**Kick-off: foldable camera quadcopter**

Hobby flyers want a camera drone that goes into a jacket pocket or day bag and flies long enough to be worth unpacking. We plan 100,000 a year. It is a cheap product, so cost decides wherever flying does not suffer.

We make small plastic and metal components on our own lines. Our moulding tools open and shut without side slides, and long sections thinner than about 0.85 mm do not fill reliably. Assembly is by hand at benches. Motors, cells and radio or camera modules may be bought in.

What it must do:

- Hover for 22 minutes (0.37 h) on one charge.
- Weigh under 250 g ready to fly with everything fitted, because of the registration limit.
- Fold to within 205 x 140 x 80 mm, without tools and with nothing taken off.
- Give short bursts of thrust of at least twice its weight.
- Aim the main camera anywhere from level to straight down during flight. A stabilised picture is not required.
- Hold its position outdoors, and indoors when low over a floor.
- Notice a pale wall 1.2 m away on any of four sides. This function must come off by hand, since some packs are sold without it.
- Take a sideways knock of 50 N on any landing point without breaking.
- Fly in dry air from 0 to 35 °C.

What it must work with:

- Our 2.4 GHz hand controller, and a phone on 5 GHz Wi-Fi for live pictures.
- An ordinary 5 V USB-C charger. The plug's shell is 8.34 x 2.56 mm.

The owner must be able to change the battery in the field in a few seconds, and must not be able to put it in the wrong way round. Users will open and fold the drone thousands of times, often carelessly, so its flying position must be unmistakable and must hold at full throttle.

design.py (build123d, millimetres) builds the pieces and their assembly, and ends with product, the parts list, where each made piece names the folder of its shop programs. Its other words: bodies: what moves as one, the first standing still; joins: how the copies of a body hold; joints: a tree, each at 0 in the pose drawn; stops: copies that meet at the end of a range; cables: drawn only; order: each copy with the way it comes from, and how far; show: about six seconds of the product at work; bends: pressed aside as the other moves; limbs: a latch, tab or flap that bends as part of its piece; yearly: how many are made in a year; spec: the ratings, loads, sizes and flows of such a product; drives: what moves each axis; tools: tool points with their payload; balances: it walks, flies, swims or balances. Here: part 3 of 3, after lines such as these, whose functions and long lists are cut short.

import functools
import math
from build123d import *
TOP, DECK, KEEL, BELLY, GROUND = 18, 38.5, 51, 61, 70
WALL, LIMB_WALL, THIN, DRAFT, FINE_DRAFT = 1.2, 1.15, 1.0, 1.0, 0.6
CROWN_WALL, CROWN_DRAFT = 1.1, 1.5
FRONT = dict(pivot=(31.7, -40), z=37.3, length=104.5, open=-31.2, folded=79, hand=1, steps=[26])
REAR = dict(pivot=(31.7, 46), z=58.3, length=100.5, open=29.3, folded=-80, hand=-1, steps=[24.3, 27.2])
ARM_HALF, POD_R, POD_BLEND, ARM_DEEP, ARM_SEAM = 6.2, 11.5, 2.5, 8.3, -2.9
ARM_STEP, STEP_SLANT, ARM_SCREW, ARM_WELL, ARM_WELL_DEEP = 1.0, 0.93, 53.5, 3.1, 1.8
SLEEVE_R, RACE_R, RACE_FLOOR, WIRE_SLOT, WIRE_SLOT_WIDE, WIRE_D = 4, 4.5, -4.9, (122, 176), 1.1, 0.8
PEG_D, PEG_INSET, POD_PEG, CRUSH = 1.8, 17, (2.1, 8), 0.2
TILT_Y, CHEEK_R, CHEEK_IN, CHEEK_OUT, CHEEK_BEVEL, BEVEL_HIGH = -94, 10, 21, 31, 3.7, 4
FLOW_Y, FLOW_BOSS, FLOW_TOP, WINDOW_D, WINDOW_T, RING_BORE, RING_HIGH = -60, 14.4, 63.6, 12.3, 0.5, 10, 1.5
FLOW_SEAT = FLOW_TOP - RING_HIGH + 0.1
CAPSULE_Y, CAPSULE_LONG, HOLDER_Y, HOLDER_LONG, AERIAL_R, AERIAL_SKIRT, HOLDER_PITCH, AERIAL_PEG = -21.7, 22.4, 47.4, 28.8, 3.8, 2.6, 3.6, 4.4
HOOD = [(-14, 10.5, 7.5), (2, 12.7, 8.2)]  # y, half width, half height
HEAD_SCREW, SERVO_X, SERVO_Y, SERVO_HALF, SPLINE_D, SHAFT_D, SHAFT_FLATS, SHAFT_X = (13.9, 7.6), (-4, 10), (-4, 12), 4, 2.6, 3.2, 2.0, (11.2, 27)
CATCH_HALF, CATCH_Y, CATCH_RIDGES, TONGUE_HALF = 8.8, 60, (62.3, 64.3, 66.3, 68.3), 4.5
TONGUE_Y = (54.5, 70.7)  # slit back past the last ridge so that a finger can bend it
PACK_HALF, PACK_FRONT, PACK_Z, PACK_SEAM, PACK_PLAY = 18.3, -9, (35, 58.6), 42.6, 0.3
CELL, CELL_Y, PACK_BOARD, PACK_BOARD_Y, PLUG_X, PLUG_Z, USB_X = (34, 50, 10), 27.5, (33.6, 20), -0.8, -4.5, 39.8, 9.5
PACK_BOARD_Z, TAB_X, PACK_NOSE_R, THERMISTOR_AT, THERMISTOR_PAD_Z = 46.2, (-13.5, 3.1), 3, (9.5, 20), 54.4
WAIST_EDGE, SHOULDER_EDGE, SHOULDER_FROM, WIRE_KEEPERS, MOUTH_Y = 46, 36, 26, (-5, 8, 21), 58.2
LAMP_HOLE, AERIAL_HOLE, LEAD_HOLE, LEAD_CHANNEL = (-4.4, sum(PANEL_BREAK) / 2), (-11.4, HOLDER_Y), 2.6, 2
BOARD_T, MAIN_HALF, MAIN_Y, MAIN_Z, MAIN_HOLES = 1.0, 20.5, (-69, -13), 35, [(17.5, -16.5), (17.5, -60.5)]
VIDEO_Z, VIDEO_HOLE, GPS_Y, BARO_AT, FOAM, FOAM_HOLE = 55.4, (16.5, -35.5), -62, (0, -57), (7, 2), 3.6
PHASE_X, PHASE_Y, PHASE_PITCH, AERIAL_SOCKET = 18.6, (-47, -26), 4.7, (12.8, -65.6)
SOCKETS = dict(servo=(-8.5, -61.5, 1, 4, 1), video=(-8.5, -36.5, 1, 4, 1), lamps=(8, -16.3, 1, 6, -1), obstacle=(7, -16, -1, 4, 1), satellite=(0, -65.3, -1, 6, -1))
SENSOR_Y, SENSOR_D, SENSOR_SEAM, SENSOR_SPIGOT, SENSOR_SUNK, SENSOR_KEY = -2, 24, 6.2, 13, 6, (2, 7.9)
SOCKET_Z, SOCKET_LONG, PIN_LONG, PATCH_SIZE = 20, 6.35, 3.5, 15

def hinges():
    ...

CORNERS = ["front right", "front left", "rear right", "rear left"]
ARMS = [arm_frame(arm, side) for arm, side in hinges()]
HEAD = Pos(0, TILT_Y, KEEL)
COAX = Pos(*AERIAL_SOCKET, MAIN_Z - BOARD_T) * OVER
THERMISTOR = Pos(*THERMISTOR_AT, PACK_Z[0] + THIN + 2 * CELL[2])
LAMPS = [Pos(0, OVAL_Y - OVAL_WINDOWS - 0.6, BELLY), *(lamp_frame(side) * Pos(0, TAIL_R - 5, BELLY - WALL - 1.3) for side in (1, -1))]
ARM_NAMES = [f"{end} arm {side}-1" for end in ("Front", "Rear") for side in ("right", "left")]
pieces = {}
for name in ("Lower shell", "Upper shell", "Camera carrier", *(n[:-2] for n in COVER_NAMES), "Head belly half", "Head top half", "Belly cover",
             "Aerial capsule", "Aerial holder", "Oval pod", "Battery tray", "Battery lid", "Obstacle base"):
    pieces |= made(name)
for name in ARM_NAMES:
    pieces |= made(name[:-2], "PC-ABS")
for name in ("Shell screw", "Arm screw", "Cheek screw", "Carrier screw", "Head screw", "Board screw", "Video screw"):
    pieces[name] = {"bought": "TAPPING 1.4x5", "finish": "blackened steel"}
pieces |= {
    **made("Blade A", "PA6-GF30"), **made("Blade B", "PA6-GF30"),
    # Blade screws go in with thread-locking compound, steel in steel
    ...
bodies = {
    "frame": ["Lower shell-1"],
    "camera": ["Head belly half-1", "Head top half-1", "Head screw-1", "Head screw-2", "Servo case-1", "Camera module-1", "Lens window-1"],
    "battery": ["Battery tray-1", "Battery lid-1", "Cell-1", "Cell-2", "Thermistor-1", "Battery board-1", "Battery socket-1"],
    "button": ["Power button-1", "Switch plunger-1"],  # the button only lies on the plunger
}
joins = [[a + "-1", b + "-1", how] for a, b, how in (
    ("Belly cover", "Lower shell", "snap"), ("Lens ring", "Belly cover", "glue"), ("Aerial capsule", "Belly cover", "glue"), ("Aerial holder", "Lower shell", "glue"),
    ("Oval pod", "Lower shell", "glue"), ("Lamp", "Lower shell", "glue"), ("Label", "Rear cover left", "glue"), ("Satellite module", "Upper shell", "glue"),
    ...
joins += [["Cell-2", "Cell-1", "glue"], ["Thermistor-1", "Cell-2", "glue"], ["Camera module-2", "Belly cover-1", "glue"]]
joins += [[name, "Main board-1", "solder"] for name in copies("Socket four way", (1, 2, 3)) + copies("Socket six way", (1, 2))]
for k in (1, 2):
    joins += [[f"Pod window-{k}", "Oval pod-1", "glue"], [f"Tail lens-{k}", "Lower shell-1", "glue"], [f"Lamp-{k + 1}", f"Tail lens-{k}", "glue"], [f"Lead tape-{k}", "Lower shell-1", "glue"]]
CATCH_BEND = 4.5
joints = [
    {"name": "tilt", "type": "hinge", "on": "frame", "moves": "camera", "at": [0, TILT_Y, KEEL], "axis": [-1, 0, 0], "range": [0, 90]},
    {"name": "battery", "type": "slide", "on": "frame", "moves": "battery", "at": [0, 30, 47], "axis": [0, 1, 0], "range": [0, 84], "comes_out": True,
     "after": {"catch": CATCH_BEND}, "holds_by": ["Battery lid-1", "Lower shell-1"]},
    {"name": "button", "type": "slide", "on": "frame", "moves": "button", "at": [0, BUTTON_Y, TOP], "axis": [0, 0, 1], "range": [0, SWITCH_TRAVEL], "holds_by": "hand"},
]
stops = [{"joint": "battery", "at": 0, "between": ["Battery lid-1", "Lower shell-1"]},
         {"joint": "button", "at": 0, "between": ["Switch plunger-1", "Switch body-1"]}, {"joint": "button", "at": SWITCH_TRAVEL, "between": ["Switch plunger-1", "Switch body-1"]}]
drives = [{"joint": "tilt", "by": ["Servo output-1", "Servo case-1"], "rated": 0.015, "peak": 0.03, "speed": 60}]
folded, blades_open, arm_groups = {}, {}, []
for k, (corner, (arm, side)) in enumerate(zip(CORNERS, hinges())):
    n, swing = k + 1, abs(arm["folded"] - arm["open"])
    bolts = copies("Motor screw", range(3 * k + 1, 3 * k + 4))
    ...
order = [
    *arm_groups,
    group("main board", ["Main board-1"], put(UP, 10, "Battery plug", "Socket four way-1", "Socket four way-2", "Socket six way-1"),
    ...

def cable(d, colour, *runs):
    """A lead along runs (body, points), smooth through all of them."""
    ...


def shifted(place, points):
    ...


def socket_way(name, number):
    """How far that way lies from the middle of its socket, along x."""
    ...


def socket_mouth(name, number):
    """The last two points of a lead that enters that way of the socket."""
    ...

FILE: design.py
def motor_wire(k, phase):
    """Along the arm, round the sleeve and out through the floor of the hub, under the leaf. A free loop takes the fold; then it is soldered into the open face of the board."""
    (arm, side), offset = hinges()[k], phase - 1
    length, lane, tier, bend = arm["length"], 3.45 + 0.85 * offset, RACE_FLOOR + 0.45 + WIRE_D * phase, WIRE_D * (3.8 + phase)
    in_arm = [(length - 5.6, 0.9 * offset, -7.1), (length - 5.9, 0.9 * offset, -5.2), (length - 7.3, 0.9 * offset, -3.2), (length - 10.5, 0.9 * offset + 0.5, -2.4),
              (length - 16, lane - 1, -3.3), (length - 23, lane, -4.15), (ARM_SCREW, lane, -4.15), (PEG_INSET, lane, -4.15), (8, RACE_R - 0.1, tier), (3, RACE_R, tier), (0.6, RACE_R, tier)]
    in_hub = [(WIRE_SLOT[0] - 5 + math.degrees(bend * math.sin(turn) / RACE_R), RACE_R, tier - bend * (1 - math.cos(turn))) for turn in map(math.radians, (0, 30, 60, 90))]
    in_hub = [(100, RACE_R, tier), *in_hub, (in_hub[-1][0], RACE_R, -ARM_DEEP - 0.4), (in_hub[-1][0], RACE_R + 1, -ARM_DEEP - 3.6)]
    in_arm += [(r * math.cos(math.radians(angle)), r * math.sin(math.radians(angle)), z) for angle, r, z in in_hub]
    in_arm = shifted(ARMS[k], [(x, side * arm["hand"] * y, z) for x, y, z in in_arm])
    # The loop passes abreast of the pivot, as far from the open arm's slot as from the folded one's
    y, pad_y, face = arm["pivot"][1] - 0.9 * offset * arm["hand"], PHASE_Y[arm is REAR] - PHASE_PITCH * offset * arm["hand"], MAIN_Z - BOARD_T
    if arm is FRONT:
        loop = [(16, y - 0.5, 23), (12.6, y + 0.3 * (pad_y - y), 24.6), (12.6, y + 0.65 * (pad_y - y), 28.2), (16, pad_y, 29.8), (PHASE_X - 0.4, pad_y, face - 2.2)]
    else:
        z, drop = WAIST_EDGE + 1.6 - 0.85 * offset, -14.4 - 0.9 * (2 - phase)
        loop = [(24, y, 38.4 - 0.8 * offset), (22.3, y - 5, 36.8 - 0.85 * offset), (21.4, 35.5, 41 - 0.85 * offset), (21.3, 28, z - 0.8), (21.3, 22, z), (21.3, 0, z), (21.3, -10, z), (21.3, drop + 0.9, z - 2.6), (21.3, drop, 40),
                (21.3, drop, face), (21.2, drop + 0.1 * (pad_y - drop), 29.6), (19.6, (drop + pad_y) / 2, 27.4), (PHASE_X - 0.3, pad_y - 0.1 * (pad_y - drop), 29.6)]
    return cable(WIRE_D, ("red", "black", "yellow")[phase], (CORNERS[k] + " arm", in_arm), ("frame", [(side * x, y, z) for x, y, z in (*loop, (PHASE_X, pad_y, face - 0.3))]))


def lamp_lead(k, pole):
    """Along the channels behind the bay's walls; the pod's cross the roof under their tape. The red anode leads go to ways 6, 2 and 4, each cathode to the way before."""
    step, side, z, roof = 0.55 * pole, 1 if k == 1 else -1, WAIST_EDGE + (2.3 if k == 0 else 1.1) + 0.55 * pole, BELLY - WALL - 0.4
    if k == 0:
        x, y = LAMP_HOLE[0], LAMP_HOLE[1] - 0.3 + step
        way = [(-2.5, y, BELLY + 0.3), (x + 0.7, y, BELLY), (x - 0.5, y, roof + 0.3), (x - 2, y, roof), (x - 4, y, roof), (-16.5, y, roof), (-18.9, y, roof - 0.1), (-20.2, y - 0.4, 57.6), (-20.2, y - 4, 53), (-20.1, 0, z + 0.6)]
    else:
        start = shifted(LAMPS[k], [(side * (2 * pole - 1), 0, 0), (side * (2 * pole - 1), 0, -2)])
        way = [*start, (side * 21.6, 57, 54 + step), (side * 21.1, 52, 53 + step), (side * 20.5, 36, 52 + step), (side * 20.2, 20, z + 1), (side * 20.1, 0, z)]
    way += [(side * 20.1, -7, z), (side * 20, -10.6, z), (side * 16.5, -12.8, z - 0.6)] + [(0, -13.3, z - 2)] * (side < 0)
    way += [(8 - pole, -15, z - 2.6 - 2 * step)] * (k == 0) + [(9, -13.4, z - 2.8)] * (k == 1)
    return cable(0.5, ("red", "black")[pole], ("frame", way + socket_mouth("lamps", (6, 2, 4)[k] - pole)))


def radio_aerial():
    """A 50 ohm coax from its socket along the left channel into the ribbed holder. Its screen ends at the belly, and the last 31 mm are the quarter-wave whip."""
    (x, y), z, roof = AERIAL_HOLE, WAIST_EDGE + 3.3, BELLY - WALL - 0.42
    return cable(0.8, "light grey", ("frame", [
        *shifted(COAX, [(0, 3, 1.85), (0, 4.2, 1.85)]), (12, -72.6, 32.6), (9.4, -73.9, 34.2), (6.6, -72.6, 35.8), (5.6, -69.5, 36.4), (5.6, -65, 36.5), (6, -60, 38.2), (6, -45, 40), (2, -30, 44), (-11, -23, 48), (-17.5, -21.6, z - 0.2), (-20.8, -18.6, z), (-21.3, -14, z),
        (-21.3, -6, z), (-21.3, 10, 50.4), (-21.3, 30, 54), (-21.3, y - 6, 54.4), (-21.3, y - 1.8, 55.2), (-20.9, y - 0.2, 57.3), (-19.4, y, roof - 0.4), (-17, y, roof), (x - 3.4, y, roof), (x - 1.2, y, roof + 0.05),
        (x + 0.4, y, BELLY - 0.4), (x + 2, y + 0.6, 62.6), (-AERIAL_PEG, y + 1.6, 63.4), (AERIAL_PEG, y + 1.6, 63.4), (11, y + 0.2, 63.4), (HOLDER_LONG / 2, y + 0.1, 63.4), (18, y + 2.4, 63.4)]))


def trunnion_way(offset):
    """From inside the head through its left trunnion, and back along the cheek."""
    return (shifted(HEAD, [(-12, offset, 0), (-21, offset, 0)]),
            [(-24, TILT_Y + offset + 0.3, KEEL - 0.2), (-27.6 + offset / 2, TILT_Y + 3.5, KEEL - 1.3), (-28.3 + offset / 2, -87, 49), (-28.3 + offset / 2, -82, 49), (-26, -77, 50.5), (-21.5, -70.5, 53), (-17, -66, 53.4)])


def servo_wire(k):
    """Pulse to way 3, ground to way 2, 5 V to way 1."""
    offset = 0.3 + 0.65 * k
    inside, cheek = trunnion_way(offset)
    rest = [(-17 + 0.7 * k, -64.5 - 0.5 * k, 53.4), (-12 + 0.7 * k, -60.3 - 0.5 * k, 52.3), (-9 + k, -60.8, 47), *socket_mouth("servo", 3 - k)]
    return cable(0.55, ("orange", "brown", "red")[k], ("camera", shifted(HEAD, [(SERVO_X[0], 1.2 + offset, 0), (-8, 0.8 + offset, 0)]) + inside), ("frame", cheek[:-1] + rest))


def flat_lead(name, *points):
    """One wire for each way of that socket, side by side: red for the supply on way 1, black for ground on way 2."""
    colours = ("red", "black", "yellow", "green", "white", "blue")[:SOCKETS[name][3]]
    return [cable(0.5, colour, ("frame", [(x + 0.9 * socket_way(name, number), y, z) for x, y, z in points] + socket_mouth(name, number)))
            for number, colour in enumerate(colours, 1)]


cell_end = CELL_Y - CELL[1] / 2
# Supply rails
#   7.4 V, 17.5 A at most: two cells in series (20 A), through the pack's 20 A fuse, its protection and the blade connector (three blades a pole, 21 A)
#     to the main board's four three-phase bridges, 4 A each, and its 5 V converter, 1.5 A; three wires a motor, bedded in silicone at their solder joints
#   Charging, 5 V 2 A: USB-C socket and boost charger on the pack's board, which reads the thermistor on the cell
#   5 V, 2 A: step-down converter on the main board; tilt servo (servo socket, with its pulse line) and video module (video socket, with its serial lines), which feeds both cameras; three lamps (lamp socket)
#   3.3 V, 0.6 A: regulator on the main board; processor, inertial sensor, barometer, radio, satellite module (satellite socket), obstacle head (obstacle socket)
#   There is no stop circuit: the processor stops the four drivers by their speed lines, and the battery pulls out
cables = [
    *(motor_wire(k, phase) for k in range(4) for phase in range(3)),
    *(lamp_lead(k, pole) for k in range(3) for pole in range(2)),
    cable(0.4, "orange", ("camera", shifted(HEAD, [(-4, -8, 0), (-6.5, -7, 0), (-8.3, -3.5, 0)]) + trunnion_way(-0.8)[0]),
          ("frame", [*trunnion_way(-0.8)[1], (-13.6, -60, 52.6), (-13, -54, 47.5), (-13, -45, 45), (-12.5, -42, 47.6), (-12, -46, 50), (-10.5, -53, 50.4), (-10, -55.2, 52), (-10, -53.6, 53.4), (-10, -51.5, 53.4)])),
    *(servo_wire(k) for k in range(3)),
    cable(0.4, "orange", ("frame", [(1, FLOW_Y, FLOW_SEAT - THIN - 3.2), (1, FLOW_Y + 0.5, 55.5), (1, -56.5, 53.6), (1, -51.5, 53.4)])),
    # These three lie in a loop, so that the belly cover and the upper shell can be lifted aside and unplugged
    *flat_lead("video", (8, -28, VIDEO_Z - BOARD_T - 1.8), (8, -29, 50.4), (7, -39, 49.5), (4, -51, 48.5), (1.5, -54, 45), (-1.5, -50, 42.5), (-5.5, -43, 44), (-8, -38, 43.6)),
    *flat_lead("satellite", (0, GPS_Y + 6, TOP + CROWN_WALL + 6.6), (0, -55, 27.2), (0, -52, 26.6), (0, -46, 23.5), (0, -39, 22.5), (0, -36.5, 25.6), (0, -40, 29), (0, -54, 28.8), (0, -59.5, 28), (0, -63.5, 26)),
    *flat_lead("obstacle", (0, SENSOR_Y, SOCKET_Z + SOCKET_LONG), (0.3, -2.8, 28.3), (3, -7, 28.4), (7.5, -14, 23), (10.3, -24, 22.4), (10.5, -32, 23), (10.3, -35, 26), (10, -32, 28.8), (9, -24, 27.2), (7.5, -18.2, 25.6)),
    # Aerials: Wi-Fi into the capsule and out of its end, radio into the ribbed holder
    cable(0.8, "white", ("frame", [(-1.5, -24, VIDEO_Z), (-1.3, -22.6, 57.3), (-0.6, CAPSULE_Y - 0.3, 59.8), (1.5, CAPSULE_Y - 1.2, 61.6), (4.4, CAPSULE_Y - 1.6, 61.9), (8, CAPSULE_Y - 0.5, 61.8),
                                   (11.5, CAPSULE_Y, 61.8), (16, -22.4, 62), (19.5, -24, 61.9), (22.2, -26.3, 61.5)])),
    radio_aerial(),
    *(cable(0.3, "black", ("battery", [*shifted(THERMISTOR, [(x, -3, 0.3), (x, -6, 0.3)]), (THERMISTOR_AT[0] + x, cell_end, 56.3), (THERMISTOR_AT[0] + x, PACK_BOARD_Y, THERMISTOR_PAD_Z)])) for x in (-0.8, 0.8)),
    # The cells' tabs
    *(cable(0.6, colour, ("battery", [(x, cell_end, PACK_Z[0] + THIN + (k + 0.5) * CELL[2]), (x, PACK_BOARD_Y, PACK_Z[0] + THIN + (k + 0.5) * CELL[2])]))
      for k in (0, 1) for x, colour in zip(TAB_X, (("red", "black")[k], "white"))),
]

rotors = lambda turns: {f"{corner} rotor": 360 * turns for corner in CORNERS}
product = {
    "name": "Folding camera quadcopter",
    "yearly": 100000,
    "pieces": pieces, "bodies": bodies, "joins": joins, "joints": joints, "stops": stops, "drives": drives, "order": order, "cables": cables,
    "limbs": [{"name": "catch", "of": "Battery lid-1", "box": [[-TONGUE_HALF - 0.4, TONGUE_Y[0] - 0.4, PACK_Z[1] - 2], [TONGUE_HALF + 0.4, TONGUE_Y[1], BELLY + 1]],
               "at": [0, TONGUE_Y[1], BELLY - 0.5], "axis": [1, 0, 0], "range": [0, CATCH_BEND]}],
    "bends": [[f"Detent leaf-{k + 1}", ARM_NAMES[k]] for k in range(4)],
    "tools": [{"on": "Camera module-1", "at": [0, TILT_Y + HOOD[0][0], KEEL], "payload_kg": 0}],
    "balances": True,
    "show": [
        {"move": blades_open, "seconds": 0.7},
        {"light": True, "move": {**rotors(3), "tilt": 90}, "seconds": 1.5, "steady": True},
        {"move": {**rotors(6), "tilt": 0}, "seconds": 1.5, "steady": True},
        {"move": dict.fromkeys(blades_open, 0), "seconds": 0.6},
        {"move": {name: at for name, at in folded.items() if "rear" in name}, "seconds": 0.9},
        {"move": {name: at for name, at in folded.items() if "front" in name}, "seconds": 0.9},
    ],
    "spec": {"grams": 247, "volts": 7.4, "watts": 33, "run_hours": 0.37},
}
